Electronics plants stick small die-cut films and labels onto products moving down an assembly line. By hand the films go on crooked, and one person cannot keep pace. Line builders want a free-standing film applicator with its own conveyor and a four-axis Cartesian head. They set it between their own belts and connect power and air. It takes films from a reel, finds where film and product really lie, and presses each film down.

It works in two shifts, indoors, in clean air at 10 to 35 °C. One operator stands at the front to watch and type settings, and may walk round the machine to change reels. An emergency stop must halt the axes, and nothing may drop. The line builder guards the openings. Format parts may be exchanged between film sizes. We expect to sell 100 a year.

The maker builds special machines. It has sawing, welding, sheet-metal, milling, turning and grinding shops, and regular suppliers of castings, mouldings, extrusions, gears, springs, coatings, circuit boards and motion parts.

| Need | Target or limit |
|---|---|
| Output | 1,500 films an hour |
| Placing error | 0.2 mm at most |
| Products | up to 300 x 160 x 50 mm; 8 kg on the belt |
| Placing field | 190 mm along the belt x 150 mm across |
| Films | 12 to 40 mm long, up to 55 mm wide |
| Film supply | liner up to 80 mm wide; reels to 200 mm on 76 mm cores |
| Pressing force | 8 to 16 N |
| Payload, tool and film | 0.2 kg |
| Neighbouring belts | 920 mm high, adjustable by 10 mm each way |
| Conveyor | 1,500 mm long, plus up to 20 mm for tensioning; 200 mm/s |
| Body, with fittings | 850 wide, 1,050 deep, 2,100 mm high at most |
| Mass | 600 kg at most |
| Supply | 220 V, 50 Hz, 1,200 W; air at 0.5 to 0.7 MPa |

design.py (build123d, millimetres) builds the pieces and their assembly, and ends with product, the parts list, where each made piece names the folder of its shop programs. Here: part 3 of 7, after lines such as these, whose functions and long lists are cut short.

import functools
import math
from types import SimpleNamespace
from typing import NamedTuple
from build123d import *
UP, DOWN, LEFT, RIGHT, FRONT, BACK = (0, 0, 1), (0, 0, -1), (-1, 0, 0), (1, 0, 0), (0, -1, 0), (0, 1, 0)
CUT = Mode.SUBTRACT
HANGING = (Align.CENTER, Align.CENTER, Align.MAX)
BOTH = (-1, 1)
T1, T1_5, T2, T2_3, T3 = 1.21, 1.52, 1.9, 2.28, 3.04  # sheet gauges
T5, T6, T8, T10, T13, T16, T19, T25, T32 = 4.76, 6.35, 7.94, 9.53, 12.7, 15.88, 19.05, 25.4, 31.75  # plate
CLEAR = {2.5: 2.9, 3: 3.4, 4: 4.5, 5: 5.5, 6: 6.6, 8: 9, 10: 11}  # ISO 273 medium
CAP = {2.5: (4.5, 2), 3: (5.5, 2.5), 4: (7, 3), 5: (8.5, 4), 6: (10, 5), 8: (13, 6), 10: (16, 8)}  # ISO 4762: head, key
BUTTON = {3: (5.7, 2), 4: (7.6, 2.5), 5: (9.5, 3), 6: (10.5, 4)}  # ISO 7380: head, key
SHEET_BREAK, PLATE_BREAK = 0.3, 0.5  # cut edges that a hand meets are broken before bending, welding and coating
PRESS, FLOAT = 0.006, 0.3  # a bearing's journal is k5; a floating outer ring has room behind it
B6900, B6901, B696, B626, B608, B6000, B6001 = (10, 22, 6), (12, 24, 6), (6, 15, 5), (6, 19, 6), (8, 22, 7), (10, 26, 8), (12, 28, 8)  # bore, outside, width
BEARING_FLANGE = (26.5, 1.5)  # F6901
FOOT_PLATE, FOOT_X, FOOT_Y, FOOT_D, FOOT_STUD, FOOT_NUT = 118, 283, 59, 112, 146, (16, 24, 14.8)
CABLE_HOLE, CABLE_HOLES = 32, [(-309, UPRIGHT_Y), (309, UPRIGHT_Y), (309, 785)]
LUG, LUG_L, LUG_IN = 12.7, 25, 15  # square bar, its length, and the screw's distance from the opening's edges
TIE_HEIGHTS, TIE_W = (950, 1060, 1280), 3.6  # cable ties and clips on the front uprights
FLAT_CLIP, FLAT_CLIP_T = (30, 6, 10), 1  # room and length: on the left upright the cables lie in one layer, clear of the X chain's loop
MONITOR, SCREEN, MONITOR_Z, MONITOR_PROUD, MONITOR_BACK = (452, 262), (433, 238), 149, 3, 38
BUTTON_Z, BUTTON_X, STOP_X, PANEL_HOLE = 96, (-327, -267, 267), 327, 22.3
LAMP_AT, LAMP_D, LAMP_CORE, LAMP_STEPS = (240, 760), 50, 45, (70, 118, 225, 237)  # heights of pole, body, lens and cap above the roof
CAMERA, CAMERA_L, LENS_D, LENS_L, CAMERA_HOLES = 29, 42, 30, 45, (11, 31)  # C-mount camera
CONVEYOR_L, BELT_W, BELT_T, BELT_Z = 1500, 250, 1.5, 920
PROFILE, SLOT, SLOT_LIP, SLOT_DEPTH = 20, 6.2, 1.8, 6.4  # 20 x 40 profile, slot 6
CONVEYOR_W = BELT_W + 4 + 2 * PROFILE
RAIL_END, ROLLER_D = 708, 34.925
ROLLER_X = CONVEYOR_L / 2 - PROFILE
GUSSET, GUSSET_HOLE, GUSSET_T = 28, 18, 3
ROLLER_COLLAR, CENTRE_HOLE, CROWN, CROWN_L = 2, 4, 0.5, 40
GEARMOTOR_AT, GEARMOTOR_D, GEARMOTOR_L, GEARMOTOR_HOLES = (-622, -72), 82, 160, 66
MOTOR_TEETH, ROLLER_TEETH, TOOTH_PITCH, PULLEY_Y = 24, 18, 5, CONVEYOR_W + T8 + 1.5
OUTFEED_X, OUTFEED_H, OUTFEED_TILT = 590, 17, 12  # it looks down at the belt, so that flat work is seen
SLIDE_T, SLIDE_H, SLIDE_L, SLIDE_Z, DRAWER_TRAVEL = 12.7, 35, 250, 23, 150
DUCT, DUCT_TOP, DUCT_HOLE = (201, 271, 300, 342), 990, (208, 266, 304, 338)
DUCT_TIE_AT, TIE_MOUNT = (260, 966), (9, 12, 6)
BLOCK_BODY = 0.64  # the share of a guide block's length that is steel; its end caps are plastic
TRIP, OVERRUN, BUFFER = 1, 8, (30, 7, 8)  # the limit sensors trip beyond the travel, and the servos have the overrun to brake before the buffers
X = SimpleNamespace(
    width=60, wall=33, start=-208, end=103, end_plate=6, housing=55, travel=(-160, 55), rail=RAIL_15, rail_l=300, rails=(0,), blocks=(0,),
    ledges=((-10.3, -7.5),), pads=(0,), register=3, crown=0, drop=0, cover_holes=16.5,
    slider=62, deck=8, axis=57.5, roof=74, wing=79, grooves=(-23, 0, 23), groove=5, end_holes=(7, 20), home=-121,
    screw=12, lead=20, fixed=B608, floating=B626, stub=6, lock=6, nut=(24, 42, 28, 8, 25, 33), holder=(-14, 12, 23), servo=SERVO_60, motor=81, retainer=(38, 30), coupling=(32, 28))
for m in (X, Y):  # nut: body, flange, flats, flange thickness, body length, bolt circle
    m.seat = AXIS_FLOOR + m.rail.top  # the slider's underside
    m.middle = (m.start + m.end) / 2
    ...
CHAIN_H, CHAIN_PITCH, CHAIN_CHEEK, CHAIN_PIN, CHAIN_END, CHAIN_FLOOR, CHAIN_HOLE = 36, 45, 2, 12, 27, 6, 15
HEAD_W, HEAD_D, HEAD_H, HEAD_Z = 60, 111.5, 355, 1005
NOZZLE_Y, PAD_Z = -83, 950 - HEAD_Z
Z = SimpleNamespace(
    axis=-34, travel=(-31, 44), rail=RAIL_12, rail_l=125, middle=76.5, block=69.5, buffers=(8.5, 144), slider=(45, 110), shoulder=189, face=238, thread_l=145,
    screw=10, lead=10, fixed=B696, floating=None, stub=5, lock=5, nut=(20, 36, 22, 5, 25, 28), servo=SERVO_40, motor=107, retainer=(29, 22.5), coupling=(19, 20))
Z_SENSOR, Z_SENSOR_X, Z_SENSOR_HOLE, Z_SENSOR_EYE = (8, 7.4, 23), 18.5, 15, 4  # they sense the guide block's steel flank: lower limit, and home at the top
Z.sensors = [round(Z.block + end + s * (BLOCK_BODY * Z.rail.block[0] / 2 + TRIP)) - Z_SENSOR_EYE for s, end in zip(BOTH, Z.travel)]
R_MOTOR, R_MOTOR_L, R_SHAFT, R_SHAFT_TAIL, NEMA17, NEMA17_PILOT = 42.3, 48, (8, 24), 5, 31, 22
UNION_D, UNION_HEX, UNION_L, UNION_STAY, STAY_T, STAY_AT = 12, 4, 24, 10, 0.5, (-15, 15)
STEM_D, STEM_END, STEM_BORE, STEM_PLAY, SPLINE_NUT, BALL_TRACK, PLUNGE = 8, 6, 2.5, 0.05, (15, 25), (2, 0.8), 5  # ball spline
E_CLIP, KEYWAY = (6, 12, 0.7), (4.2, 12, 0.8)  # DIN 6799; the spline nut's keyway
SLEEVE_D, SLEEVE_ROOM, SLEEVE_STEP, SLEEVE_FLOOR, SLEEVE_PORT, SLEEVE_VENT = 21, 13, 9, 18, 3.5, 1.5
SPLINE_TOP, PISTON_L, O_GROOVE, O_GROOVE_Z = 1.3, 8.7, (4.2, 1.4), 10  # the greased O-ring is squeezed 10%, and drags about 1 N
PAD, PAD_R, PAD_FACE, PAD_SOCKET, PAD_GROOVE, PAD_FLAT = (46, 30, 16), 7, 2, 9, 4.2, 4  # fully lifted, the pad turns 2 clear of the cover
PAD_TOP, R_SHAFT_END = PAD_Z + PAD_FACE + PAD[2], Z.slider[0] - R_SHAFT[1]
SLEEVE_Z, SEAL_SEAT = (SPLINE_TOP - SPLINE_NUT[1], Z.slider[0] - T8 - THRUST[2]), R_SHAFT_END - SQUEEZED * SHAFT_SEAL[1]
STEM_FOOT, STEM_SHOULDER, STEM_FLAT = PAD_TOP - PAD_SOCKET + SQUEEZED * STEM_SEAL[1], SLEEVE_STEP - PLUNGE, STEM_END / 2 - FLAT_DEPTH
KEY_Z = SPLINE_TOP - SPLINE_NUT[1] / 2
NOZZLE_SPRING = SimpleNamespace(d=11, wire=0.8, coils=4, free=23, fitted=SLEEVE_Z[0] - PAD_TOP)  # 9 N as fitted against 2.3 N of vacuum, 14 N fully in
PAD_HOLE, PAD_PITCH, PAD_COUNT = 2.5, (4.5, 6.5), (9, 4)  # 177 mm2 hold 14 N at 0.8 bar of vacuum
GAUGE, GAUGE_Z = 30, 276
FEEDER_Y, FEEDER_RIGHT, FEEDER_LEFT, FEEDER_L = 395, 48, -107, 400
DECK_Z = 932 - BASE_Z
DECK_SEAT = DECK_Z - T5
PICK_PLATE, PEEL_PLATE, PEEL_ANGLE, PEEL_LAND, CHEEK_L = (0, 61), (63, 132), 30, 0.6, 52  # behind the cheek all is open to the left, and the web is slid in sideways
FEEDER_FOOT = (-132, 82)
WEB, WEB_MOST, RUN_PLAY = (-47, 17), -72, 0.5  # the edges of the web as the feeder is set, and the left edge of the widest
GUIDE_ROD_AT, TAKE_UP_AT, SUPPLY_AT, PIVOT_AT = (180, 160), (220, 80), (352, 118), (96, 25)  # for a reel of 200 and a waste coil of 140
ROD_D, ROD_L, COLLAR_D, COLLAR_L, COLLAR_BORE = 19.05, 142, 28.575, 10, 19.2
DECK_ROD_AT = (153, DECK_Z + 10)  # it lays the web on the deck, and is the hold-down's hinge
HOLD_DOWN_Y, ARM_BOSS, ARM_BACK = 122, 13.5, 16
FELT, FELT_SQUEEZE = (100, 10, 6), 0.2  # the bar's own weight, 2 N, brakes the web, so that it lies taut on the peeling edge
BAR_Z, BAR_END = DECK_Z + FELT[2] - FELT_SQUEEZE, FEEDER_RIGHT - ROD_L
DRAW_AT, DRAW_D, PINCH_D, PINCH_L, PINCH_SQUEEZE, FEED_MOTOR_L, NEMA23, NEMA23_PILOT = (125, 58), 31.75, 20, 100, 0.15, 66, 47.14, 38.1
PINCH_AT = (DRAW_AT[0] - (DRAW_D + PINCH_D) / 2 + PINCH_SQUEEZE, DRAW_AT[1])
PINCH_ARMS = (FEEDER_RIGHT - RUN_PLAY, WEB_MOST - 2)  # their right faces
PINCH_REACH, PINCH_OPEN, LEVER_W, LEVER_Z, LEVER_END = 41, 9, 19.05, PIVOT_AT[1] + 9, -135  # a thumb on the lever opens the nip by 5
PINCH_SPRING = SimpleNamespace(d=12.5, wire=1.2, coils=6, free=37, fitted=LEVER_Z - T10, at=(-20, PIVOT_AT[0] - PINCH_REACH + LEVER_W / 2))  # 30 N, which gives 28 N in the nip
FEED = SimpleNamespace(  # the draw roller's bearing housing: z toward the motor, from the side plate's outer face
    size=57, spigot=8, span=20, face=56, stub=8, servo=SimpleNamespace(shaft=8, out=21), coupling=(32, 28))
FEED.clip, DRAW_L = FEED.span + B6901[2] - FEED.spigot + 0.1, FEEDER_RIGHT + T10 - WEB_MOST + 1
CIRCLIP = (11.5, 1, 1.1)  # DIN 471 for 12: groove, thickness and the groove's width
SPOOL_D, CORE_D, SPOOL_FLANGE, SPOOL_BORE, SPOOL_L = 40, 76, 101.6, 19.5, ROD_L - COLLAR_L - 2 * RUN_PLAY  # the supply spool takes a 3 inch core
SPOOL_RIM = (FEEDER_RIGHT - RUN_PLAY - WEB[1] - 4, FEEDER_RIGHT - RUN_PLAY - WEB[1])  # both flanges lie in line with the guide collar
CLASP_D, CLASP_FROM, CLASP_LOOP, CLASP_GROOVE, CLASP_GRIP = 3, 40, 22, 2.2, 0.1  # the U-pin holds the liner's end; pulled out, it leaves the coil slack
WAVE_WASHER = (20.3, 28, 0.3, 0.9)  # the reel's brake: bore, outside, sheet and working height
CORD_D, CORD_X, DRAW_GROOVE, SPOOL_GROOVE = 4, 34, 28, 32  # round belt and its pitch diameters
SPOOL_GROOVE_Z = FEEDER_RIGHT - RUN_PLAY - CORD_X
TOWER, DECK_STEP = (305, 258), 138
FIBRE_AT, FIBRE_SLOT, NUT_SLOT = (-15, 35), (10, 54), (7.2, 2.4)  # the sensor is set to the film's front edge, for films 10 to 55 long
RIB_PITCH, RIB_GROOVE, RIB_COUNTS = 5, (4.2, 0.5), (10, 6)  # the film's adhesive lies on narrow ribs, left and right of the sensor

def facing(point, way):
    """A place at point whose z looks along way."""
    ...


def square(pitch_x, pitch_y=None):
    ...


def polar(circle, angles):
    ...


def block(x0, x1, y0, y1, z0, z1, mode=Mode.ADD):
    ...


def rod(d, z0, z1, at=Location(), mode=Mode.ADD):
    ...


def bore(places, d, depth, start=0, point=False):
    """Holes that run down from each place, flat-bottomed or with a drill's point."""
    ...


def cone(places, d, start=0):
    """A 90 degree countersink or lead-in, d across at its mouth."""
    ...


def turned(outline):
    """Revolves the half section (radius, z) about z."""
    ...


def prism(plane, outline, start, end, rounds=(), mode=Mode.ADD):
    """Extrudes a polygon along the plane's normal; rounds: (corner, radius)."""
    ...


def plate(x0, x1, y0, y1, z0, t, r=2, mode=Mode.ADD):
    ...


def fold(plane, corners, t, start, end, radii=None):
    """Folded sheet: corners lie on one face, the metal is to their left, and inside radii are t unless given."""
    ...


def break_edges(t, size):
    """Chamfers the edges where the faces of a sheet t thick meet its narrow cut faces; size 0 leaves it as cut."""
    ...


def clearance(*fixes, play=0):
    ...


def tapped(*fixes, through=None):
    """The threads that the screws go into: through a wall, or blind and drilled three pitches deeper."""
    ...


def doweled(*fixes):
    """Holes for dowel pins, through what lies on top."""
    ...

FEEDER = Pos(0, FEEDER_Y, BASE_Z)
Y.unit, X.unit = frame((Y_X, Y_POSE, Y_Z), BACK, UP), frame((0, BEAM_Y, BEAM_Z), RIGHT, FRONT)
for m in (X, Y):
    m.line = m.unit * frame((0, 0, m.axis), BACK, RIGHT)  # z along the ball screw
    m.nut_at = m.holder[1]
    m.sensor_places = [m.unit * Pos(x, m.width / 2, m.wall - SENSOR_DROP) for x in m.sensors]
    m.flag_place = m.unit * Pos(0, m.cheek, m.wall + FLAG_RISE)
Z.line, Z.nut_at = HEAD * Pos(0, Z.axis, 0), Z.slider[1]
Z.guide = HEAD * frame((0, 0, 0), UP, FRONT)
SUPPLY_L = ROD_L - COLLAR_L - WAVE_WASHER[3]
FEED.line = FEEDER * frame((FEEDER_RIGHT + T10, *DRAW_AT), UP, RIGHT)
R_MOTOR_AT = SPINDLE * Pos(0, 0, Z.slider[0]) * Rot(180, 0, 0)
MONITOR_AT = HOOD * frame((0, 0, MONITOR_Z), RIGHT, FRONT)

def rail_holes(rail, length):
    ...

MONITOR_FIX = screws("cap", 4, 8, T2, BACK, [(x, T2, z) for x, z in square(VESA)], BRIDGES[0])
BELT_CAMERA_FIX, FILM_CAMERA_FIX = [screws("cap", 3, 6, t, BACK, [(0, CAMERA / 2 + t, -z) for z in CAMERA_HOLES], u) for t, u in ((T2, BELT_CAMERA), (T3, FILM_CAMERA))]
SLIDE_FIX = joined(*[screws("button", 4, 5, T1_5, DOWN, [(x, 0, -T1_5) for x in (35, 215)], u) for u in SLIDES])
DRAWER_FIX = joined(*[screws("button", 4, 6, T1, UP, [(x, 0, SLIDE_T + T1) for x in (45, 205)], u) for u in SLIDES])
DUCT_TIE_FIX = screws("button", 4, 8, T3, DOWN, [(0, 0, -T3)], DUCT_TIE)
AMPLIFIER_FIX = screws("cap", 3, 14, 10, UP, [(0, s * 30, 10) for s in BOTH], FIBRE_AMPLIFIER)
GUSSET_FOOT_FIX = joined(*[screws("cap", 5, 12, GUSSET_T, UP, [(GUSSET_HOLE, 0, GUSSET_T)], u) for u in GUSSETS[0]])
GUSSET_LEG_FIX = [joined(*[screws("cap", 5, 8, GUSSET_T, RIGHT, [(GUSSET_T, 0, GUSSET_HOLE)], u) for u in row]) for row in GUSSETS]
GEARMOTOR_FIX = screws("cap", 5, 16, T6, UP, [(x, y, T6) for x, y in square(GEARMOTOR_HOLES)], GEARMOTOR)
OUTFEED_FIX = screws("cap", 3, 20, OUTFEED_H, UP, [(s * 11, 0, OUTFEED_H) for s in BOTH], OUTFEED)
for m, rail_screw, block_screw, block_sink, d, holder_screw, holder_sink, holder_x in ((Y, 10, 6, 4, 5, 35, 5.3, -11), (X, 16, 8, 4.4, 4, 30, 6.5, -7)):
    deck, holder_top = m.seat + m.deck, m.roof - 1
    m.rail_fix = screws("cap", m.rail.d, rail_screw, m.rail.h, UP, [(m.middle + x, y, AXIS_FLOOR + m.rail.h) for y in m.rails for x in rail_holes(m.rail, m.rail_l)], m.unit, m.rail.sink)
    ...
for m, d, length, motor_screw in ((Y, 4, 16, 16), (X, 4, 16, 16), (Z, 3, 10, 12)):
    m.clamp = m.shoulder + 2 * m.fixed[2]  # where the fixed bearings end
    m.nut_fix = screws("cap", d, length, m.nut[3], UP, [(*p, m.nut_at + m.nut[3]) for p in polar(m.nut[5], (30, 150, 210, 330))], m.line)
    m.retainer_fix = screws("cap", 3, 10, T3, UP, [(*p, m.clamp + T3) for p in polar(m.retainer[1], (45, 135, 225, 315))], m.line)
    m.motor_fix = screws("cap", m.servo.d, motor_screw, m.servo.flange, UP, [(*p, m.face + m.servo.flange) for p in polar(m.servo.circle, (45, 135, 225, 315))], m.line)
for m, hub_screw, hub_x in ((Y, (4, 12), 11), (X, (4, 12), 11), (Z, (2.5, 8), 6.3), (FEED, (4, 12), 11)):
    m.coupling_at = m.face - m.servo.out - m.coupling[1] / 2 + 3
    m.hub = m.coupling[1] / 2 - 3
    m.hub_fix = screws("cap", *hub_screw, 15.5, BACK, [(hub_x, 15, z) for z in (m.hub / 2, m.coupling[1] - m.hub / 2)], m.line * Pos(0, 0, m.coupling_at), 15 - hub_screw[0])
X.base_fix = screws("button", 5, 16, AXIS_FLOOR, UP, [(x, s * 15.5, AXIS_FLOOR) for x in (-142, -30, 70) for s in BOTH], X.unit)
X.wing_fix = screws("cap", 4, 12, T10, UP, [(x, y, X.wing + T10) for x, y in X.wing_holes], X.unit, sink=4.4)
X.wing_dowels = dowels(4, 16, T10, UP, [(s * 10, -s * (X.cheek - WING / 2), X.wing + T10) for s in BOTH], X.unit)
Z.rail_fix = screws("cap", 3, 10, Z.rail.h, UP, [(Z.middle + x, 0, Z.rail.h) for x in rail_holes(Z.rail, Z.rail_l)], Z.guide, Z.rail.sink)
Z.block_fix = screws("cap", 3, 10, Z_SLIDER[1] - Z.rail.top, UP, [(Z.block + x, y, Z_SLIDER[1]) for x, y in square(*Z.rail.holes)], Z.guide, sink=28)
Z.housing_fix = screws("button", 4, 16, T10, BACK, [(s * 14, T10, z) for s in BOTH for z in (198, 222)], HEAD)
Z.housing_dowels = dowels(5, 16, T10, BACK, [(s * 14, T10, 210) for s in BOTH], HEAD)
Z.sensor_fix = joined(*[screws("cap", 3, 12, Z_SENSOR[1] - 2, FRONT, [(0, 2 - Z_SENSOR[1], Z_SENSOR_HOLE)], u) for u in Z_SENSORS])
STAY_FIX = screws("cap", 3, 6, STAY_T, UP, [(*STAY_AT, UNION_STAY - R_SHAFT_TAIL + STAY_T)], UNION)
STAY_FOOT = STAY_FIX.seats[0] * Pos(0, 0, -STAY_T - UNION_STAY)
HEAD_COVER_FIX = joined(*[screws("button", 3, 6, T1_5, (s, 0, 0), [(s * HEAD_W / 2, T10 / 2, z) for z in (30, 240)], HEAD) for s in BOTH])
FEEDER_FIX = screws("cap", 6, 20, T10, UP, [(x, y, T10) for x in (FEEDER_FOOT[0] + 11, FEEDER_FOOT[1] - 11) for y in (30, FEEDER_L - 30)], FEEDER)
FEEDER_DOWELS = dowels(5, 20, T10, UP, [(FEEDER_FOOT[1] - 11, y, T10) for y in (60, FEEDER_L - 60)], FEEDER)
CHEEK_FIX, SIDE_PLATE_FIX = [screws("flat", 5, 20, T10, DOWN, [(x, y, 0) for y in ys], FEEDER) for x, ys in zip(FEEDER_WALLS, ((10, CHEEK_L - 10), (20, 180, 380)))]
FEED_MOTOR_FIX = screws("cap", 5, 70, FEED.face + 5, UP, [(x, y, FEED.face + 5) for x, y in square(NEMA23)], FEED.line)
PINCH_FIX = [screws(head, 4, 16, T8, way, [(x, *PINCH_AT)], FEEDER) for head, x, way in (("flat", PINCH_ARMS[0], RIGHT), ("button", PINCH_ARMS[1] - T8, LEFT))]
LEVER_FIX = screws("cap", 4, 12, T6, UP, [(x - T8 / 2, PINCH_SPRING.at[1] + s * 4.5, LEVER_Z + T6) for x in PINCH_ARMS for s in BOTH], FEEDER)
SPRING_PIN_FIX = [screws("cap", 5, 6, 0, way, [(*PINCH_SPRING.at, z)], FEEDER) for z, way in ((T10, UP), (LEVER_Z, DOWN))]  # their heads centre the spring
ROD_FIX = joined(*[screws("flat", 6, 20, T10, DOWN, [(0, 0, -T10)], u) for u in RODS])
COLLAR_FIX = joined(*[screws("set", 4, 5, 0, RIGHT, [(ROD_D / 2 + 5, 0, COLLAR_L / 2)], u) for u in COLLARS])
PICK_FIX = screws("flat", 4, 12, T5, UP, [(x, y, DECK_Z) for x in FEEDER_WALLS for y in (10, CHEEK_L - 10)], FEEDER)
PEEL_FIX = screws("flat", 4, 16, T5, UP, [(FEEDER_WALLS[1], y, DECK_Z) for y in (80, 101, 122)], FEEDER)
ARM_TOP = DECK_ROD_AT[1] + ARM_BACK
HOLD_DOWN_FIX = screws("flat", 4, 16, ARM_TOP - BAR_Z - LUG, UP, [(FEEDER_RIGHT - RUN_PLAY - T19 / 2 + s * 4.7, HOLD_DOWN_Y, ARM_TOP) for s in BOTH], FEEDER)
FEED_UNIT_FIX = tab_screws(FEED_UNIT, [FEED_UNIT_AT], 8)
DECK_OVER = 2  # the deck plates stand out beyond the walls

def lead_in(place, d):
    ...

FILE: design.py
def make_nozzle_sleeve():
    with BuildPart() as part:
        (z0, z1), (r, shaft, nut, room, piston, port) = SLEEVE_Z, [d / 2 for d in (SLEEVE_D, R_SHAFT[0], SPLINE_NUT[0], SLEEVE_ROOM, STEM_END, SLEEVE_PORT)]
        turned([(nut + 0.3, z0), (r - 0.5, z0), (r, z0 + 0.5), (r, z1 - 0.5), (r - 0.5, z1), (shaft + 0.3, z1), (shaft, z1 - 0.3), (shaft, SEAL_SEAT), (port, SEAL_SEAT), (port, SLEEVE_FLOOR), (piston, SLEEVE_FLOOR),
                (piston, SLEEVE_STEP + 0.3), (piston + 0.3, SLEEVE_STEP), (room, SLEEVE_STEP), (room, SPLINE_TOP), (nut, SPLINE_TOP), (nut, z0 + 0.3)])
        bore([facing((r, 0, z), RIGHT) for z in (SLEEVE_Z[1] - 6, KEY_Z)], 4, r)  # M4, for the set screw and the key screw
        bore([facing((r, 0, SLEEVE_STEP - 3), RIGHT)], SLEEVE_VENT, r)
    return part.part


def coil_spring(spring):
    with BuildPart() as part:
        rod(spring.d, 0, spring.fitted)
        rod(spring.d - 2 * spring.wire, 0, spring.fitted, mode=CUT)
    return part.part


def make_nozzle_spring():
    return coil_spring(NOZZLE_SPRING)


def make_suction_pad():
    with BuildPart() as part:
        under = PAD_Z + PAD_FACE
        plate(-PAD[0] / 2, PAD[0] / 2, -PAD[1] / 2, PAD[1] / 2, under, PAD[2], PAD_R)
        bore([Pos(0, 0, PAD_TOP)], STEM_END, PAD_SOCKET)
        bore([Pos(0, 0, PAD_TOP)], STEM_BORE, PAD[2])
        with BuildSketch(Plane.XY.offset(under)):  # vacuum channels, one behind each row of holes
            SlotCenterToCenter((PAD_COUNT[1] - 1) * PAD_PITCH[1], PAD_GROOVE, rotation=90)
            with GridLocations(0, PAD_PITCH[1], 1, PAD_COUNT[1]):
                SlotCenterToCenter((PAD_COUNT[0] - 1) * PAD_PITCH[0], PAD_GROOVE)
        extrude(amount=1.5, mode=CUT)
        bore([facing((0, -PAD[1] / 2, PAD_TOP - PAD_FLAT), FRONT)], 4, PAD[1] / 2)  # M4
    return part.part


def make_pad_face():
    with BuildPart() as part:
        plate(-PAD[0] / 2, PAD[0] / 2, -PAD[1] / 2, PAD[1] / 2, PAD_Z, PAD_FACE, PAD_R)
        with Locations((0, 0, PAD_Z + PAD_FACE)), GridLocations(*PAD_PITCH, *PAD_COUNT):
            Hole(PAD_HOLE / 2)
    return part.part


def make_head_cover(edge=SHEET_BREAK):
    with BuildPart() as part:
        w = HEAD_W / 2
        fold(Plane.XY, [(-w, T10), (-w, -HEAD_D), (w, -HEAD_D)], T1_5, 0, HEAD_H)
        break_edges(T1_5, edge)
        block(1 - GAUGE / 2, GAUGE / 2 - 1, -HEAD_D, T1_5 - HEAD_D, GAUGE_Z - GAUGE / 2 + 1, GAUGE_Z + GAUGE / 2 - 1, CUT)
        clearance(HEAD_COVER_FIX.only(0, 1))
    return part.part


def make_head_cover_side(edge=SHEET_BREAK):  # the brake can't fold so deep a channel: this side is welded on
    with BuildPart() as part:
        block(HEAD_W / 2 - T1_5, HEAD_W / 2, T1_5 - HEAD_D, T10, 0, HEAD_H)
        break_edges(T1_5, edge)
        clearance(HEAD_COVER_FIX.only(2, 3))
    return part.part


# ================================================================ feeder
def make_feeder_foot(edge=SHEET_BREAK):
    with BuildPart() as part:
        plate(*FEEDER_FOOT, 0, FEEDER_L, 0, T10, 5)
        break_edges(T10, edge)
        clearance(FEEDER_FIX, CHEEK_FIX, SIDE_PLATE_FIX)
        doweled(FEEDER_DOWELS)
        tapped(SPRING_PIN_FIX[0], through=T10)
    return part.part

def make_feeder_side_plate(edge=SHEET_BREAK):
    with BuildPart() as part:
        (y, z), (tower_y, tower_z), shelf = GUIDE_ROD_AT, TOWER, SUPPLY_AT[1] - 4
        outline = [(0, T10), (FEEDER_L, T10), (FEEDER_L, tower_z), (tower_y, tower_z), (tower_y, shelf), (y + 30, shelf), (y + 30, z + 20), (y - 18, z + 20), (DECK_STEP, z - 12), (DECK_STEP, DECK_SEAT), (0, DECK_SEAT)]
        prism(Plane.YZ, outline, FEEDER_RIGHT, FEEDER_RIGHT + T10, [*[(c, 8) for c in outline[2:9]], (outline[9], 5)])
        break_edges(T10, edge)
        bore([facing((FEEDER_RIGHT + T10, *DRAW_AT), RIGHT)], NEMA23_PILOT, T10)  # NEMA 23
        clearance(ROD_FIX.seen_from(FEEDER))
        tapped(FEED_MOTOR_FIX.seen_from(FEEDER), FEED_UNIT_FIX.seen_from(FEEDER), through=T10)
        tapped(SIDE_PLATE_FIX, PICK_FIX.only(2, 3), PEEL_FIX)
    return part.part


def make_feeder_cheek():
    with BuildPart() as part:
        block(FEEDER_LEFT, FEEDER_LEFT + T10, 0, CHEEK_L, T10, DECK_SEAT)
        tapped(CHEEK_FIX, PICK_FIX.only(0, 1))
    return part.part


DECK = (FEEDER_LEFT - DECK_OVER, FEEDER_RIGHT + T10 + DECK_OVER)


def make_pick_plate():
    with BuildPart() as part:
        plate(*DECK, *PICK_PLATE, DECK_SEAT, T5)
        clearance(PICK_FIX)
        first, middle = (NUT_SLOT[0] - RIB_GROOVE[0]) / 2 + RIB_PITCH, sum(FIBRE_SLOT) / 2
        with BuildSketch(Plane.XY.offset(DECK_Z)):  # grooves between the ribs
            with Locations(*[(FIBRE_AT[0] + side * (first + k * RIB_PITCH), sum(PICK_PLATE) / 2) for side, count in zip(BOTH, RIB_COUNTS) for k in range(count)]):
                SlotOverall(PICK_PLATE[1] - 3, RIB_GROOVE[0], rotation=90)
        extrude(amount=-RIB_GROOVE[1], mode=CUT)
        for width, depth in (NUT_SLOT, (RIB_GROOVE[0], T5)):  # for the fibre sensor and its nut
            with BuildSketch(Plane.XY.offset(DECK_Z)):
                with Locations((FIBRE_AT[0], middle)):
                    SlotCenterToCenter(FIBRE_SLOT[1] - FIBRE_SLOT[0], width, rotation=90)
            extrude(amount=-depth, mode=CUT)
    return part.part


def make_peel_plate():
    with BuildPart() as part:
        (y0, y1), land = PEEL_PLATE, PEEL_LAND
        run = (T5 - land) / math.tan(math.radians(PEEL_ANGLE))
        prism(Plane.YZ, [(y0, DECK_Z - land), (y0 + run, DECK_SEAT), (y1, DECK_SEAT), (y1, DECK_Z), (y0, DECK_Z)], *DECK)
        clearance(PEEL_FIX)
    return part.part


def make_hold_down_bar():
    with BuildPart() as part:
        block(BAR_END, FEEDER_RIGHT - RUN_PLAY, HOLD_DOWN_Y - LUG / 2, HOLD_DOWN_Y + LUG / 2, BAR_Z, BAR_Z + LUG)
        tapped(HOLD_DOWN_FIX, through=LUG)
    return part.part


def make_hold_down_arm():
    with BuildPart() as part:
        (y, z), nose, right = DECK_ROD_AT, HOLD_DOWN_Y - LUG / 2, FEEDER_RIGHT - RUN_PLAY
        outline = [(nose, BAR_Z + LUG), (y - ARM_BOSS, BAR_Z + LUG), (y - ARM_BOSS, z - ARM_BOSS), (y + ARM_BOSS, z - ARM_BOSS), (y + ARM_BOSS, ARM_TOP), (nose, ARM_TOP)]
        prism(Plane.YZ, outline, right - T19, right, [(outline[1], 6), *[(c, 13) for c in outline[2:5]]])
        bore([facing((right, y, z), RIGHT)], COLLAR_BORE, T19)
        clearance(HOLD_DOWN_FIX)
    return part.part


def make_pinch_arm():  # a bell crank, whose toe meets the foot plate when the nip is open
    with BuildPart() as part:
        (y, z), right, turn = PIVOT_AT, PINCH_ARMS[0], math.radians(PINCH_OPEN)
        toe, top = z + (T10 - z + PINCH_REACH * math.sin(turn)) / math.cos(turn), PINCH_AT[1] + 8
        outline = [(y - PINCH_REACH, toe), (y - 8, z - ARM_BOSS), (y + ARM_BOSS, z - ARM_BOSS), (y + ARM_BOSS, LEVER_Z), (PINCH_AT[0] + 7, top), (PINCH_AT[0] - 7, top), (y - ARM_BOSS - 2, LEVER_Z), (y - PINCH_REACH, LEVER_Z)]
        prism(Plane.YZ, outline, right - T8, right, [(outline[2], 13), (outline[4], 6), (outline[5], 6), (outline[6], 6)])
        bore([facing((right, y, z), RIGHT)], COLLAR_BORE, T8)
        clearance(PINCH_FIX[0])
        tapped(LEVER_FIX.only(0, 1))
    return part.part


def make_pinch_lever():
    with BuildPart() as part:
        block(LEVER_END, PINCH_ARMS[0], PIVOT_AT[0] - PINCH_REACH, PIVOT_AT[0] - PINCH_REACH + LEVER_W, LEVER_Z, LEVER_Z + T6)
        clearance(LEVER_FIX)
        tapped(SPRING_PIN_FIX[1], through=T6)
    return part.part


def make_pinch_spring():
    return coil_spring(PINCH_SPRING)


def make_draw_housing():
    with BuildPart() as part:
        half, near, far = FEED.size / 2, BEARING_FLANGE[1] - FEED.spigot, FEED.span + B6901[2] - BEARING_FLANGE[1] - FEED.spigot
        plate(-half, half, -half, half, 0, FEED.face)
        rod(NEMA23_PILOT - 0.04, near, 0)
        rod(B6901[1], near, far, mode=CUT)  # one bore for both bearings, whose flanges lie on its ends
        rod(NEMA23_PILOT, far, FEED.face, mode=CUT)  # NEMA 23
        for mouth, d in ((facing((0, 0, near), DOWN), B6901[1]), (Pos(0, 0, far), B6901[1]), (Pos(0, 0, FEED.face), NEMA23_PILOT)):
            lead_in(mouth, d)
        bore([facing((half, 0, FEED.coupling_at + FEED.coupling[1] / 2), RIGHT)], FEED.coupling[1] - 4, half)  # for the coupling's key
        clearance(FEED_MOTOR_FIX)
    return part.part


def make_feeder_rod():
    with BuildPart() as part:
        rod(ROD_D, 0, ROD_L)
        chamfer(part.edges().filter_by(GeomType.CIRCLE), 1)
        tapped(ROD_FIX.only(0))
    return part.part


def make_rod_collar():
    with BuildPart() as part:
        rod(COLLAR_D, 0, COLLAR_L)
        chamfer(part.edges().filter_by(GeomType.CIRCLE), 0.5)
        rod(COLLAR_BORE, 0, COLLAR_L, mode=CUT)
        bore(COLLAR_FIX.places[:1], 4, COLLAR_D / 2)  # M4
    return part.part


def cord_groove(pitch_d, z):
    with BuildSketch(Plane.XZ) as mouth:
        SlotCenterPoint((SPOOL_D, z), (pitch_d / 2, z), CORD_D)
    revolve(mouth.sketch, Axis.Z, mode=CUT)


def spool_outline(d, start, length):
    """Half section: the hub, the flange, and a barrel d across."""
    hub, r, flange, inner, (near, far) = SPOOL_D / 2, d / 2, SPOOL_FLANGE / 2, SPOOL_BORE / 2, [z + start for z in SPOOL_RIM]
    return [(inner, 0), (hub, 0), (hub, near), (flange, near), (flange, far), (r, far), (r, length - 2), (r - 2, length), (inner, length)]


def make_spool():  # winds up the liner
    with BuildPart() as part:
        turned(spool_outline(SPOOL_D, 0, SPOOL_L))
        cord_groove(SPOOL_GROOVE, SPOOL_GROOVE_Z)
        for s in BOTH:  # V-grooves for the U-pin
            with BuildSketch(Plane((s * SPOOL_D / 2, 0, CLASP_FROM - 2), UP, (s, 0, 0))):
                SlotCenterPoint((SPOOL_L / 2, 0), (0, 0), 2 * CLASP_GROOVE)
            extrude(amount=0.02 - CLASP_GROOVE, taper=45, mode=CUT)
    return part.part


CLASP_R, CLASP_BEND = SPOOL_D / 2 - CLASP_GROOVE + CLASP_D / math.sqrt(2) - CLASP_GRIP, 10


def make_liner_clasp():
    with BuildPart() as part:
        with BuildLine(Plane.XZ) as path:
            FilletPolyline((CLASP_R, CLASP_FROM), (CLASP_R, SPOOL_L + CLASP_LOOP), (-CLASP_R, SPOOL_L + CLASP_LOOP), (-CLASP_R, CLASP_FROM), radius=CLASP_BEND)
        with BuildSketch(Plane.XY.offset(CLASP_FROM)) as wire:
            with Locations((CLASP_R, 0)):
                Circle(CLASP_D / 2)
        sweep(wire.sketch, path.wire())
    return part.part


def make_supply_spool():
    with BuildPart() as part:
        turned(spool_outline(CORE_D, RUN_PLAY, SUPPLY_L))
    return part.part


def make_reel_flange():  # pushed up to the reel and locked by a thumb screw
    with BuildPart() as part:
        rod(SPOOL_FLANGE, 0, T10)
        rod(CORE_D + 0.5, 0, T10, mode=CUT)
        bore([facing((SPOOL_FLANGE / 2, 0, T10 / 2), RIGHT)], 4, SPOOL_FLANGE / 2)  # M4
    return part.part


def draw_journal():
    """Half section of the draw roller's driven end, from its tip to its body; z = 0 lies at the side plate's outer face."""
    r, stub, journal, collar = DRAW_D / 2, (FEED.stub - 0.02) / 2, (B6901[0] + PRESS) / 2, 7.5
    tip, step = FEED.servo.out + 1 - FEED.face, -FEED.clip - 3.5
    return [(stub - 0.4, tip), (stub, tip + 0.4), (stub, step), (journal - 0.4, step), (journal, step + 0.4), (journal, FEED.spigot), (collar, FEED.spigot), (collar, FEED.spigot + 1), (r - 0.5, FEED.spigot + 1), (r, FEED.spigot + 1.5)]


def make_draw_roller():  # knurled where the liner runs
    with BuildPart() as part:
        r, journal = DRAW_D / 2, draw_journal()
        turned([(0, journal[0][1]), *journal, (r, DRAW_L - 0.5), (r - 0.5, DRAW_L), (0, DRAW_L)])
        with BuildSketch(Plane.XY.offset(-FEED.clip)):  # groove for the circlip
            Circle(B6901[0])
            Circle(CIRCLIP[0] / 2, mode=CUT)
        extrude(amount=-CIRCLIP[2], mode=CUT)
        cord_groove(DRAW_GROOVE, FEEDER_RIGHT + T10 - CORD_X)
        cone([Pos(0, 0, DRAW_L)], CENTRE_HOLE)
    return part.part


# ================================================================ bought parts
def hexagon(across_flats, z0, z1, mode=Mode.ADD):
    prism(Plane.XY, polar(across_flats / math.cos(math.radians(30)), range(0, 360, 60)), z0, z1, mode=mode)


@functools.cache
def make_screw(head, d, length):
    with BuildPart() as part:
        r, tip = d / 2, [(0, -length), (0.38 * d, -length), (d / 2, 0.12 * d - length)]
        if head == "cap":
            (across, key), top = CAP[d], d
            turned([*tip, (r, 0), (across / 2, 0), (across / 2, 0.9 * d), (across / 2 - 0.1 * d, d), (0, d)])
        elif head == "button":
            (across, key), top = BUTTON[d], 0.55 * d
            turned([*tip, (r, 0), (across / 2, 0), (across / 2, 0.08 * d), (0.42 * across, 0.3 * d), (0.24 * across, top), (0, top)])
        elif head == "flat":
            key, top = 0.62 * d, 0
            turned([*tip, (r, -0.62 * d), (1.12 * d, 0), (0, 0)])
        else:
            key, top = r, 0
            turned([*tip, (r, 0), (0, 0)])
        hexagon(key, top - 0.42 * d, top, CUT)
    return part.part


def screw(fix):
    return make_screw(fix.head, fix.d, fix.length)


def dowel(fix):
    with BuildPart() as part:
        rod(fix.d, 0, fix.length)
        chamfer(part.edges().filter_by(GeomType.CIRCLE), 0.1 * fix.d)
    return part.part


def flush(fix):
    """Where dowels stand that are driven in flush."""
    return [seat * Pos(0, 0, -fix.length) for seat in fix.seats]


@functools.cache
def make_ring(bore_d, outside, width):
    with BuildPart() as part:
        rod(outside, 0, width)
        rod(bore_d, 0, width, mode=CUT)
    return part.part


def inner_land(size):
    return size[0] + 0.32 * (size[1] - size[0])


def make_inner_ring(size):
    return make_ring(size[0], inner_land(size), size[2])


@functools.cache
def make_outer_ring(size):
    """The outer ring with balls and seals, which lie a little below its faces."""
    with BuildPart() as part:
        r, land, seal, w = size[1] / 2, size[1] / 2 - 0.16 * (size[1] - size[0]), inner_land(size) / 2 + 0.1, size[2]
        turned([(seal, 0.3), (land, 0.3), (land, 0), (r - 0.3, 0), (r, 0.3), (r, w - 0.3), (r - 0.3, w), (land, w), (land, w - 0.3), (seal, w - 0.3)])
    return part.part


def make_flanged_ring(size):
    with BuildPart() as part:
        add(make_outer_ring(size))
        add(make_ring(size[1] - 1, BEARING_FLANGE[0], BEARING_FLANGE[1]))
    return part.part


def make_nut(d, across_flats, height):
    with BuildPart() as part:
        hexagon(across_flats, 0, height)
        rod(d, 0, height, mode=CUT)
    return part.part


def make_foot():
    with BuildPart() as part:
        r = FOOT_D / 2
        turned([(0, 10), (r, 10), (r, 17), (r - 3, 20), (r - 18, 23), (14, 37), (8, 37), (8, FOOT_STUD - 1), (7, FOOT_STUD), (0, FOOT_STUD)])
        hexagon(19, 37, 46)
    return part.part


def make_cable_bush():
    with BuildPart() as part:
        r = CABLE_HOLE / 2
        turned([(r - 2.5, 2), (r - 2.5, -T25), (r + 0.2, -T25), (r + 0.2, 0), (r + 1.5, 0), (r + 1.5, 2)])
    return part.part


def make_panel_grommet():
    with BuildPart() as part:
        r = PANEL_HOLE / 2
        turned([(r - 2, 2), (r - 2, -T2_3 - 2), (r + 1, -T2_3 - 2), (r + 1, -T2_3), (r, -T2_3), (r, 0), (r + 3, 0), (r + 3, 2)])
    return part.part


def make_post_tie(shift=-7, high=26):
    """A cable tie on its adhesive base, drawn closed round the bundle."""
    with BuildPart() as part:
        block(shift - 8, shift + 8, -9.5, 9.5, 0, 0.8)
        prism(Plane.XZ, [(-8, 0.4), (8, 0.4), (8, high + 1), (-8, high + 1)], -TIE_W / 2, TIE_W / 2, [((8, high + 1), 4), ((-8, high + 1), 4)])
        prism(Plane.XZ, [(-7, 0.8), (7, 0.8), (7, high), (-7, high)], -TIE_W / 2, TIE_W / 2, [((7, high), 3), ((-7, high), 3)], CUT)
    return part.part


def make_flat_clip():
    """An adhesive clip that holds cables side by side, drawn closed."""
    with BuildPart() as part:
        (w, h, length), t = FLAT_CLIP, FLAT_CLIP_T
        for wall, mode in ((t, Mode.ADD), (0, CUT)):
            x, z0, z1 = w / 2 + wall, t - wall, t + h + wall
            prism(Plane.XZ, [(-x, z0), (x, z0), (x, z1), (-x, z1)], -length / 2, length / 2, [((s * x, z1), t + wall) for s in BOTH], mode)
    return part.part


def make_tie_mount():
    with BuildPart() as part:
        w, h, d = TIE_MOUNT
        block(-w / 2, w / 2, -h / 2, h / 2, 0, d + 3)
        block(-w, w, -2.5, 2.5, d, d + 1.5, CUT)
        rod(DUCT_TIE_FIX.d, 0, d, mode=CUT)
    return part.part


def make_chain_tie(c):
    """A cable tie that takes one turn round the comb of a chain's end, and one round the bundle."""
    with BuildPart() as part:
        comb = (CHAIN_H / 2 - CHAIN_FLOOR, CHAIN_H / 2 - 3, 9.5)
        for t, mode in ((1, Mode.ADD), (0, CUT)):
            for y0, y1, w in (comb, (-9, comb[0] - 1, c.width / 2 - 6)):
                block(-TIE_W / 2, TIE_W / 2, y0 - t, y1 + t, -w - t, w + t, mode)
    return part.part


def make_duct_liner():
    with BuildPart() as part:
        x0, x1, y0, y1 = DUCT_HOLE
        plate(*DUCT_HOLE, -T25, T25, 8)
        plate(x0 + 1.5, x1 - 1.5, y0 + 1.5, y1 - 1.5, -T25, T25, 6.5, CUT)
    return part.part


def make_foot_pad():
    with BuildPart() as part:
        rod(FOOT_D - 2, 0, 10)
        fillet(part.edges().sort_by(Axis.Z)[0], 2)
    return part.part


# ---------------------------------------------------------------- hood fittings
def screen_block(margin, z0, z1, mode=Mode.ADD):
    w, h, rise = SCREEN[0] / 2 + margin, SCREEN[1] / 2 + margin, 6
    block(-w, w, rise - h, rise + h, z0, z1, mode)


def make_monitor():
    with BuildPart() as part:
        plate(-MONITOR[0] / 2, MONITOR[0] / 2, -MONITOR[1] / 2, MONITOR[1] / 2, -16, 16 + MONITOR_PROUD, 3)
        plate(-160, 160, -70, 100, -MONITOR_BACK, MONITOR_BACK - 16, 20)
        screen_block(0, 1, MONITOR_PROUD, CUT)
        screen_block(3.5, -1, 1, CUT)
        tapped(MONITOR_FIX.seen_from(MONITOR_AT), through=10)  # VESA 75
    return part.part


def make_screen():
    with BuildPart() as part:
        screen_block(1.5, -1, 1)
    return part.part


def make_push_button():
    with BuildPart() as part:
        turned([(0, -30), (9.5, -30), (9.5, -16), (11, -16), (11, 0), (12.5, 0), (12.5, 1), (11, 2.2), (9.7, 2.2), (9.7, 1.4), (8.5, 1.4), (8.5, 2.5), (0, 2.5)])
        with GridLocations(11, 0, 2, 1):  # tabs
            block(-0.4, 0.4, -1.4, 1.4, -37, -30)
    return part.part


def make_stop_body():
    with BuildPart() as part:
        turned([(0, -44), (10, -44), (10, -14), (11, -14), (11, 0), (19, 0), (19, 2), (14, 3), (14, 10), (0, 10)])
    return part.part


def make_stop_head():
    with BuildPart() as part:
        turned([(0, 10), (9, 10), (9, 16), (15, 16), (15, 25), (13, 28), (7, 30), (0, 30.5)])
    return part.part


def make_lamp_body():
    with BuildPart() as part:
        (pole, body, lens, cap), r, core = LAMP_STEPS, LAMP_D / 2, LAMP_CORE / 2
        turned([(0, -14), (11, -14), (11, 0), (22, 0), (22, 5), (11, 12), (11, pole - 8), (r, pole), (r, body), (core, body), (core, lens), (r, lens), (r, cap), (0, cap)])
        fillet(part.edges().sort_by(Axis.Z)[-1], 4)
    return part.part


def make_lamp_lens():
    with BuildPart() as part:
        rod(LAMP_D - 1, *LAMP_STEPS[1:3])
        rod(LAMP_CORE, *LAMP_STEPS[1:3], mode=CUT)
    return part.part


def make_camera():
    """Camera with its C-mount lens; it looks along +z, and its plug is at the back."""
    with BuildPart() as part:
        plate(-CAMERA / 2, CAMERA / 2, -CAMERA / 2, CAMERA / 2, -CAMERA_L, CAMERA_L)
        turned([(0, 0), (12.7, 0), (12.7, 5), (14, 5), (14, LENS_L - 14), (LENS_D / 2, LENS_L - 14), (LENS_D / 2, LENS_L), (12, LENS_L), (11, LENS_L - 3), (0, LENS_L - 2)])
        block(-8, 8, -7, 7, -CAMERA_L - 8, -CAMERA_L)
        tapped(FILM_CAMERA_FIX, through=5.5)
    return part.part


def make_ring_light():
    with BuildPart() as part:
        turned([(LENS_D / 2, -10), (35, -10), (35, 10), (32, 10), (20, 2), (LENS_D / 2, 2)])
    return part.part


def make_fibre_amplifier():
    with BuildPart() as part:
        plate(-16, 16, -36, 36, 0, 10)
        with GridLocations(0, 12, 1, 4):  # keys and display
            block(16, 17, -4, 4, 2, 8)
        clearance(AMPLIFIER_FIX)
    return part.part


# ---------------------------------------------------------------- drawer and conveyor
def make_slide_channel():
    with BuildPart() as part:
        block(0, SLIDE_L, -SLIDE_H / 2, SLIDE_H / 2, 0, SLIDE_T - 2)
        block(0, SLIDE_L - 3, 5 - SLIDE_H / 2, SLIDE_H / 2 - 5, 4, SLIDE_T, CUT)
        block(0, SLIDE_L - 3, 2 - SLIDE_H / 2, SLIDE_H / 2 - 2, 4, 8.5, CUT)
        tapped(SLIDE_FIX.only(0, 1), through=4)
    return part.part


def make_slide_runner():
    with BuildPart() as part:
        block(0, SLIDE_L - 3, 5.3 - SLIDE_H / 2, SLIDE_H / 2 - 5.3, 4.1, SLIDE_T)
        block(0, SLIDE_L - 3, 2.1 - SLIDE_H / 2, SLIDE_H / 2 - 2.1, 4.1, 8.4)
        tapped(DRAWER_FIX.only(0, 1), through=SLIDE_T - 4.1)
    return part.part


def make_keyboard():
    with BuildPart() as part:
        plate(-180, 180, -65, 65, 0, 22, 6)
        with GridLocations(0, 22, 1, 5):
            block(-170, 170, -9, 9, 22, 28)
    return part.part


def make_slot_nut():
    with BuildPart() as part:
        prism(Plane.YZ, [(-5, 0), (-5, -1.5), (-3, -3.6), (3, -3.6), (5, -1.5), (5, 0), (2.9, 0), (2.9, 0.8), (-2.9, 0.8), (-2.9, 0)], -5, 5)
        bore([Pos(0, 0, 1)], 5, 5)
    return part.part


def make_corner_bracket():
    with BuildPart() as part:
        prism(Plane.XZ, [(0, 0), (GUSSET, 0), (GUSSET, GUSSET_T), (GUSSET_T, GUSSET), (0, GUSSET)], -PROFILE / 2, PROFILE / 2)
        block(GUSSET_T, GUSSET, 2.5 - PROFILE / 2, PROFILE / 2 - 2.5, GUSSET_T, GUSSET, CUT)
        clearance(GUSSET_FOOT_FIX.only(0), GUSSET_LEG_FIX[0].only(0))
    return part.part


def wrap(a, ra, b, rb):
    """The outline of a belt round two wheels."""
    (ax, ay), (bx, by) = a, b
    heading, spread = math.atan2(by - ay, bx - ax), math.acos((ra - rb) / math.dist(a, b))
    on = lambda c, r, turn: (c[0] + r * math.cos(heading + turn), c[1] + r * math.sin(heading + turn))
    with BuildLine() as line:
        ThreePointArc(on(a, ra, spread), on(a, ra, math.pi), on(a, ra, -spread))
        Line(on(a, ra, -spread), on(b, rb, -spread))
        ThreePointArc(on(b, rb, -spread), on(b, rb, 0), on(b, rb, spread))
        Line(on(b, rb, spread), on(a, ra, spread))
    return line.wire()


def flat_belt(a, ra, b, rb, t, y0, y1):
    with BuildPart() as part:
        extrude(Plane.XZ.offset(-y0) * Face(wrap(a, ra + t, b, rb + t), [wrap(a, ra, b, rb)]), y1 - y0, dir=BACK)
    return part.part


def make_conveyor_belt():
    y = (CONVEYOR_W - BELT_W) / 2
    return flat_belt((-ROLLER_X, 0), ROLLER_D / 2, (ROLLER_X, 0), ROLLER_D / 2, BELT_T, y, y + BELT_W)


def pulley_r(teeth):
    return teeth * TOOTH_PITCH / math.tau - 0.57


def make_timing_belt():
    return flat_belt((-ROLLER_X, 0), pulley_r(ROLLER_TEETH), GEARMOTOR_AT, pulley_r(MOTOR_TEETH), 1.7, PULLEY_Y + 2, PULLEY_Y + 11)


def make_pulley(teeth):
    with BuildPart() as part:
        r = pulley_r(teeth)
        with BuildSketch(Plane.XY.offset(1)):
            Circle(r)
            with PolarLocations(r - 0.6, teeth):
                Circle(1.5, mode=CUT)
        extrude(amount=11)
        rod(2 * r + 5, 0, 1)
        rod(2 * r + 5, 12, 13)
        rod(20, 13, 19)
        rod(10, 0, 19, mode=CUT)
        bore([facing((10, 0, 16), RIGHT)], 4, 10)
    return part.part


def make_gearmotor():
    with BuildPart() as part:
        r, head = GEARMOTOR_D / 2, 48
        plate(-r, r, -r, r, -head - 10, head + 10, 7)
        turned([(0, -GEARMOTOR_L), (r - 4, -GEARMOTOR_L), (r, 4 - GEARMOTOR_L), (r, 22 - GEARMOTOR_L), (r - 1, 22 - GEARMOTOR_L), (r - 1, -head), (0, -head)])
        rod(34, 0, 3)
        plate(-25, 38, r - 6, r + 52, -135, 62, 14)  # terminal box
        bore([Pos(0, 0, 3)], 10.1, 33)
        tapped(GEARMOTOR_FIX, through=14)
    return part.part


def make_shaft(d, inside, outside, flat=0, hollow=0):
    """A motor's shaft: it reaches so far into the case, and out along +z."""
    with BuildPart() as part:
        turned([(hollow / 2, -inside), (d / 2, -inside), (d / 2, outside - 0.5), (d / 2 - 0.5, outside), (hollow / 2, outside)])
        if flat:
            block(d / 2 - 0.5, d, -d, d, outside - flat, outside, CUT)
    return part.part


def make_standoff(d, across_flats, length, stud):
    with BuildPart() as part:
        hexagon(across_flats, 0, length)
        rod(d, -stud, 0)
        rod(d, length - 2 * d - 1, length, mode=CUT)
    return part.part


def make_outfeed_sensor():
    with BuildPart() as part:
        plate(-16, 16, -6, 6, 0, OUTFEED_H, 1.5)
        rod(8, 6, 7, facing((0, 0, 10), FRONT))  # lens
        clearance(OUTFEED_FIX)
    return part.part


# ---------------------------------------------------------------- guides, screws and motors
def rail_section(rail, play):
    w, n, h = rail.w / 2 + play, rail.w / 2 - 1.2 + play, rail.h
    half = [(w, -play), (w, 0.45 * h), (n, 0.58 * h), (n, 0.68 * h), (w, 0.8 * h), (w, h + play)]
    return [*half, *[(-y, z) for y, z in half[::-1]]]


def make_rail(m):
    with BuildPart() as part:
        prism(Plane.YZ, rail_section(m.rail, 0), -m.rail_l / 2, m.rail_l / 2)
        with Locations(*[(x, 0, m.rail.h) for x in rail_holes(m.rail, m.rail_l)]):
            CounterBoreHole(m.rail.d / 2 + 0.25, CAP[m.rail.d][0] / 2 + 0.25, m.rail.sink)
    return part.part


def make_guide_block(m):
    with BuildPart() as part:
        rail, (length, width) = m.rail, m.rail.block
        block(-BLOCK_BODY * length / 2, BLOCK_BODY * length / 2, -width / 2, width / 2, rail.gap, rail.top)
        block(-length / 2, length / 2, 0.4 - width / 2, width / 2 - 0.4, rail.gap, rail.top - 0.6)  # end caps and seals
        prism(Plane.YZ, rail_section(rail, 0.05), -length, length, mode=CUT)
        bore([Pos(x, y, rail.top) for x, y in square(*rail.holes)], rail.d, rail.deep)
    return part.part


def make_ball_screw(m):
    with BuildPart() as part:
        tip, stub_end = m.shoulder - m.thread_l, m.face - m.servo.out - 1
        rod(m.screw, tip, m.shoulder - 2)  # the ball thread, at its major diameter
        rod(min(m.screw, inner_land(m.fixed) - 0.3), m.shoulder - 2, m.shoulder)
        rod(m.fixed[0], m.shoulder, m.clamp + m.lock)
        rod(m.stub, m.clamp + m.lock, stub_end)
        if m.floating:
            rod(m.floating[0], tip - m.floating[2], tip)
            with BuildSketch(Plane.XY.offset(tip)):  # shoulder for the inner ring
                Circle(m.screw)
                Circle(inner_land(m.floating) / 2 - 0.1, mode=CUT)
            extrude(amount=1.5, mode=CUT)
    return part.part


def make_ball_nut(m):
    with BuildPart() as part:
        body, flange, flats, t, length, _ = m.nut
        with BuildSketch(Plane.XY.offset(m.nut_at)):
            Circle(flange / 2)
            Rectangle(flange, flats, mode=Mode.INTERSECT)
        extrude(amount=t)
        rod(body - 0.03, m.nut_at - length, m.nut_at)
        rod(m.screw + 0.4, m.nut_at - length, m.nut_at + t, mode=CUT)
        clearance(m.nut_fix)
        if m.floating:  # grease nipple, DIN 3405
            nipple = Pos(m.nut[5] / 2, 0, m.nut_at + t)
            rod(6, 0, 3, nipple)
            cone([nipple * Pos(0, 0, 3)], 4.5)
    return part.part


def make_lock_nut(m):
    with BuildPart() as part:
        rod(inner_land(m.fixed) - 0.2, 0, 1)
        hexagon({6: 10, 8: 13, 12: 17}[m.fixed[0]], 1, m.lock)
        rod(m.fixed[0], 0, m.lock, mode=CUT)
    return part.part


def make_coupling(m):
    with BuildPart() as part:
        (d, length), step = m.coupling, m.face - m.servo.out - 0.5 - m.coupling_at
        r, a, b = d / 2, m.hub, length - m.hub
        turned([(m.stub / 2, 0), (r, 0), (r, a), (r - 2, a), (r - 2, b), (r, b), (r, length), (m.servo.shaft / 2, length), (m.servo.shaft / 2, step), (m.stub / 2, step)])
        block(0, r, -0.5, 0.5, 0, length, CUT)  # slit
        clearance(m.hub_fix)
        tapped(m.hub_fix, through=r)
    return part.part


def make_servo(m):
    """Servo motor: the flange seats on z = 0, the case lies toward -z and the plugs look along +x."""
    with BuildPart() as part:
        s, half, encoder = m.servo, m.servo.size / 2, 22
        plate(-half, half, -half, half, -s.flange, s.flange, 3)
        with BuildSketch(Plane.XY.offset(-s.flange)):
            Rectangle(s.size - 1, s.size - 1)
            with Locations(*square(s.size)):
                RectangleRounded(0.4 * s.size, 0.4 * s.size, 0.09 * s.size, mode=CUT)
        extrude(amount=s.flange + encoder - m.motor)
        rod(s.size - 6, -m.motor, encoder - m.motor)
        rod(s.pilot - 0.03, 0, 2.5)
        block(half - 1, half + 12, -9, 9, encoder + 4 - m.motor, encoder + 30 - m.motor)  # power plug
        block(half - 5, half + (26 if m is X else 12), -8, 8, 2 - m.motor, encoder - 1 - m.motor)  # encoder plug
        bore([Pos(0, 0, 2.5)], s.shaft + 0.1, 32.5)
        bore([Pos(*p) for p in polar(s.circle, (45, 135, 225, 315))], CLEAR[s.d], s.flange)
    return part.part


def make_stepper(size, length, pilot, shaft, holes, d, flange=0):
    """Stepper with its encoder: the face is z = 0 and the case lies toward -z."""
    with BuildPart() as part:
        with BuildSketch():
            Rectangle(size, size)
            chamfer(vertices(), 2 if flange else 4)
        extrude(amount=-length)
        rod(pilot - 0.05, 0, 1.6)
        if flange:
            with Locations(*square(size)):
                block(-11, 11, -11, 11, -length, -flange, CUT)
        bore([Pos(*p) for p in square(holes)], d, flange or 6)
        bore([Pos(0, 0, 1.6)], shaft + 0.1, 31.6 if flange else length + 1.6)
        if not flange:
            bore([R_MOTOR_AT.inverse() * STAY_FOOT], STAY_FIX.d, 6)
    return part.part


def make_r_shaft():
    """Hollow from end to end, and tapped M5 at the back."""
    with BuildPart() as part:
        tail = R_MOTOR_L + R_SHAFT_TAIL
        add(make_shaft(R_SHAFT[0], tail, R_SHAFT[1], flat=11, hollow=4))
        rod(5, -tail, 6 - tail, mode=CUT)
    return part.part


def make_union_rotor():
    with BuildPart() as part:
        rod(5, -4, 0)
        hexagon(8, 0, UNION_HEX)
        rod(6, UNION_HEX, UNION_L / 2)
        rod(STEM_BORE, -4, UNION_L, mode=CUT)
    return part.part

def make_rotary_union():
    """The stator, with its bearing and lip seal drawn as a close bore; a thin stay keeps it from turning."""
    with BuildPart() as part:
        rod(UNION_D, UNION_HEX + 0.5, UNION_L)
        with BuildSketch(Plane.XY.offset(UNION_STAY - R_SHAFT_TAIL)):
            SlotCenterPoint(tuple(v / 2 for v in STAY_AT), STAY_AT, 8)
        extrude(amount=STAY_T)
        rod(6.02, 0, UNION_L / 2 + 0.2, mode=CUT)
        rod(STEM_BORE, 0, UNION_L, mode=CUT)
        rod(4, UNION_L - 10, UNION_L, mode=CUT)  # push-in socket for 4 mm tube
        clearance(STAY_FIX)
    return part.part


def make_nozzle_stem():
    """The shaft of a hollow ball spline, bought with its ends stepped and grooved."""
    with BuildPart() as part:
        r, end, root, clip, top = STEM_D / 2, (STEM_END - STEM_PLAY) / 2, O_GROOVE[0] / 2, SPLINE_TOP + E_CLIP[2] + 0.04, STEM_SHOULDER + PISTON_L
        z0, z1, inner = O_GROOVE_Z, O_GROOVE_Z + O_GROOVE[1], STEM_BORE / 2
        turned([(inner, STEM_FOOT), (end - 0.2, STEM_FOOT), (end, STEM_FOOT + 0.2), (end, PAD_TOP), (r, PAD_TOP), (r, SPLINE_TOP), (E_CLIP[0] / 2, SPLINE_TOP), (E_CLIP[0] / 2, clip), (r, clip), (r, STEM_SHOULDER),
                (end, STEM_SHOULDER), (end, z0), (root, z0), (root, z1), (end, z1), (end, top - 0.4), (end - 0.4, top), (inner, top)])
        for s in BOTH:  # ball tracks
            block(-BALL_TRACK[0] / 2, BALL_TRACK[0] / 2, s * (r - BALL_TRACK[1]), s * r, PAD_TOP, STEM_SHOULDER, CUT)
        block(STEM_FLAT, r, -r, r, PAD_TOP - 1.5 * PAD_FLAT, PAD_TOP - 0.5 * PAD_FLAT, CUT)  # the flat clocks the pad
    return part.part


def make_spline_nut():
    """Its two preloaded rows of balls are drawn as ribs"""
    with BuildPart() as part:
        r, play = SPLINE_NUT[0] / 2, 0.003
        rod(SPLINE_NUT[0] - 0.01, SLEEVE_Z[0], SPLINE_TOP)
        rod(STEM_D + 0.3, SLEEVE_Z[0], SPLINE_TOP, mode=CUT)
        for s in BOTH:
            block(play - BALL_TRACK[0] / 2, BALL_TRACK[0] / 2 - play, s * (STEM_D / 2 - BALL_TRACK[1] + play), s * (r - 1), SLEEVE_Z[0], SPLINE_TOP)
        with BuildSketch(Plane.YZ.offset(r)):
            with Locations((0, KEY_Z)):
                SlotOverall(KEYWAY[1], KEYWAY[0], rotation=90)
        extrude(amount=-KEYWAY[2], mode=CUT)
    return part.part


def make_e_clip():
    with BuildPart() as part:
        groove, outside, t = E_CLIP
        rod(outside, 0, t)
        rod(groove, 0, t, mode=CUT)
        block(0, outside, -0.44 * groove, 0.44 * groove, 0, t, CUT)
    return part.part


def make_circlip():
    with BuildPart() as part:
        groove, t, _ = CIRCLIP
        rod(groove + 3.6, 0, t)
        block(groove / 2 - 1, groove / 2 + 3, -5, 5, 0, t)  # lugs
        rod(groove, 0, t, mode=CUT)
        block(0, groove, -1.6, 1.6, 0, t, CUT)
        bore([Pos(groove / 2 + 1.2, s * 3.3, t) for s in BOTH], 1.7, t)
    return part.part


def make_wave_washer():
    bore_d, outside, t, high = WAVE_WASHER
    wave = (high - t) / 2
    edge = lambda d: Edge.make_spline([(x, y, wave + wave * math.cos(3 * math.atan2(y, x))) for x, y in polar(d, range(0, 360, 10))], periodic=True)
    with BuildPart() as part:
        extrude(Face.make_surface_from_curves(edge(bore_d), edge(outside)), t, dir=UP)
    return part.part


def make_thumb_screw():
    with BuildPart() as part:
        turned([(0, -16), (1.5, -16), (2, -15.5), (2, 0), (4, 0), (4, 6), (8, 6), (8, 9.5), (0, 9.5)])
    return part.part


def make_z_sensor():
    with BuildPart() as part:
        w, d, length = Z_SENSOR
        block(-w / 2, w / 2, -d, 0, 0, length)
        block(-w, w, -d, 2 - d, Z_SENSOR_HOLE - 4, length, CUT)
        clearance(Z.sensor_fix.only(0))
    return part.part


def make_o_ring(bore_d, cord):
    with BuildPart() as part:
        Torus((bore_d + cord) / 2, cord / 2)
    return part.part


def make_felt():
    with BuildPart() as part:
        Box(*FELT, align=HANGING)
    return part.part


def make_buffer():
    with BuildPart() as part:
        plate(-BUFFER[0] / 2, BUFFER[0] / 2, -BUFFER[1] / 2, BUFFER[1] / 2, 0, BUFFER[2], 1)
    return part.part


def make_stop_pin():
    with BuildPart() as part:
        rod(10, 0, 11)
        rod(5, -8, 0)
        hexagon(3, 8, 11, CUT)
    return part.part
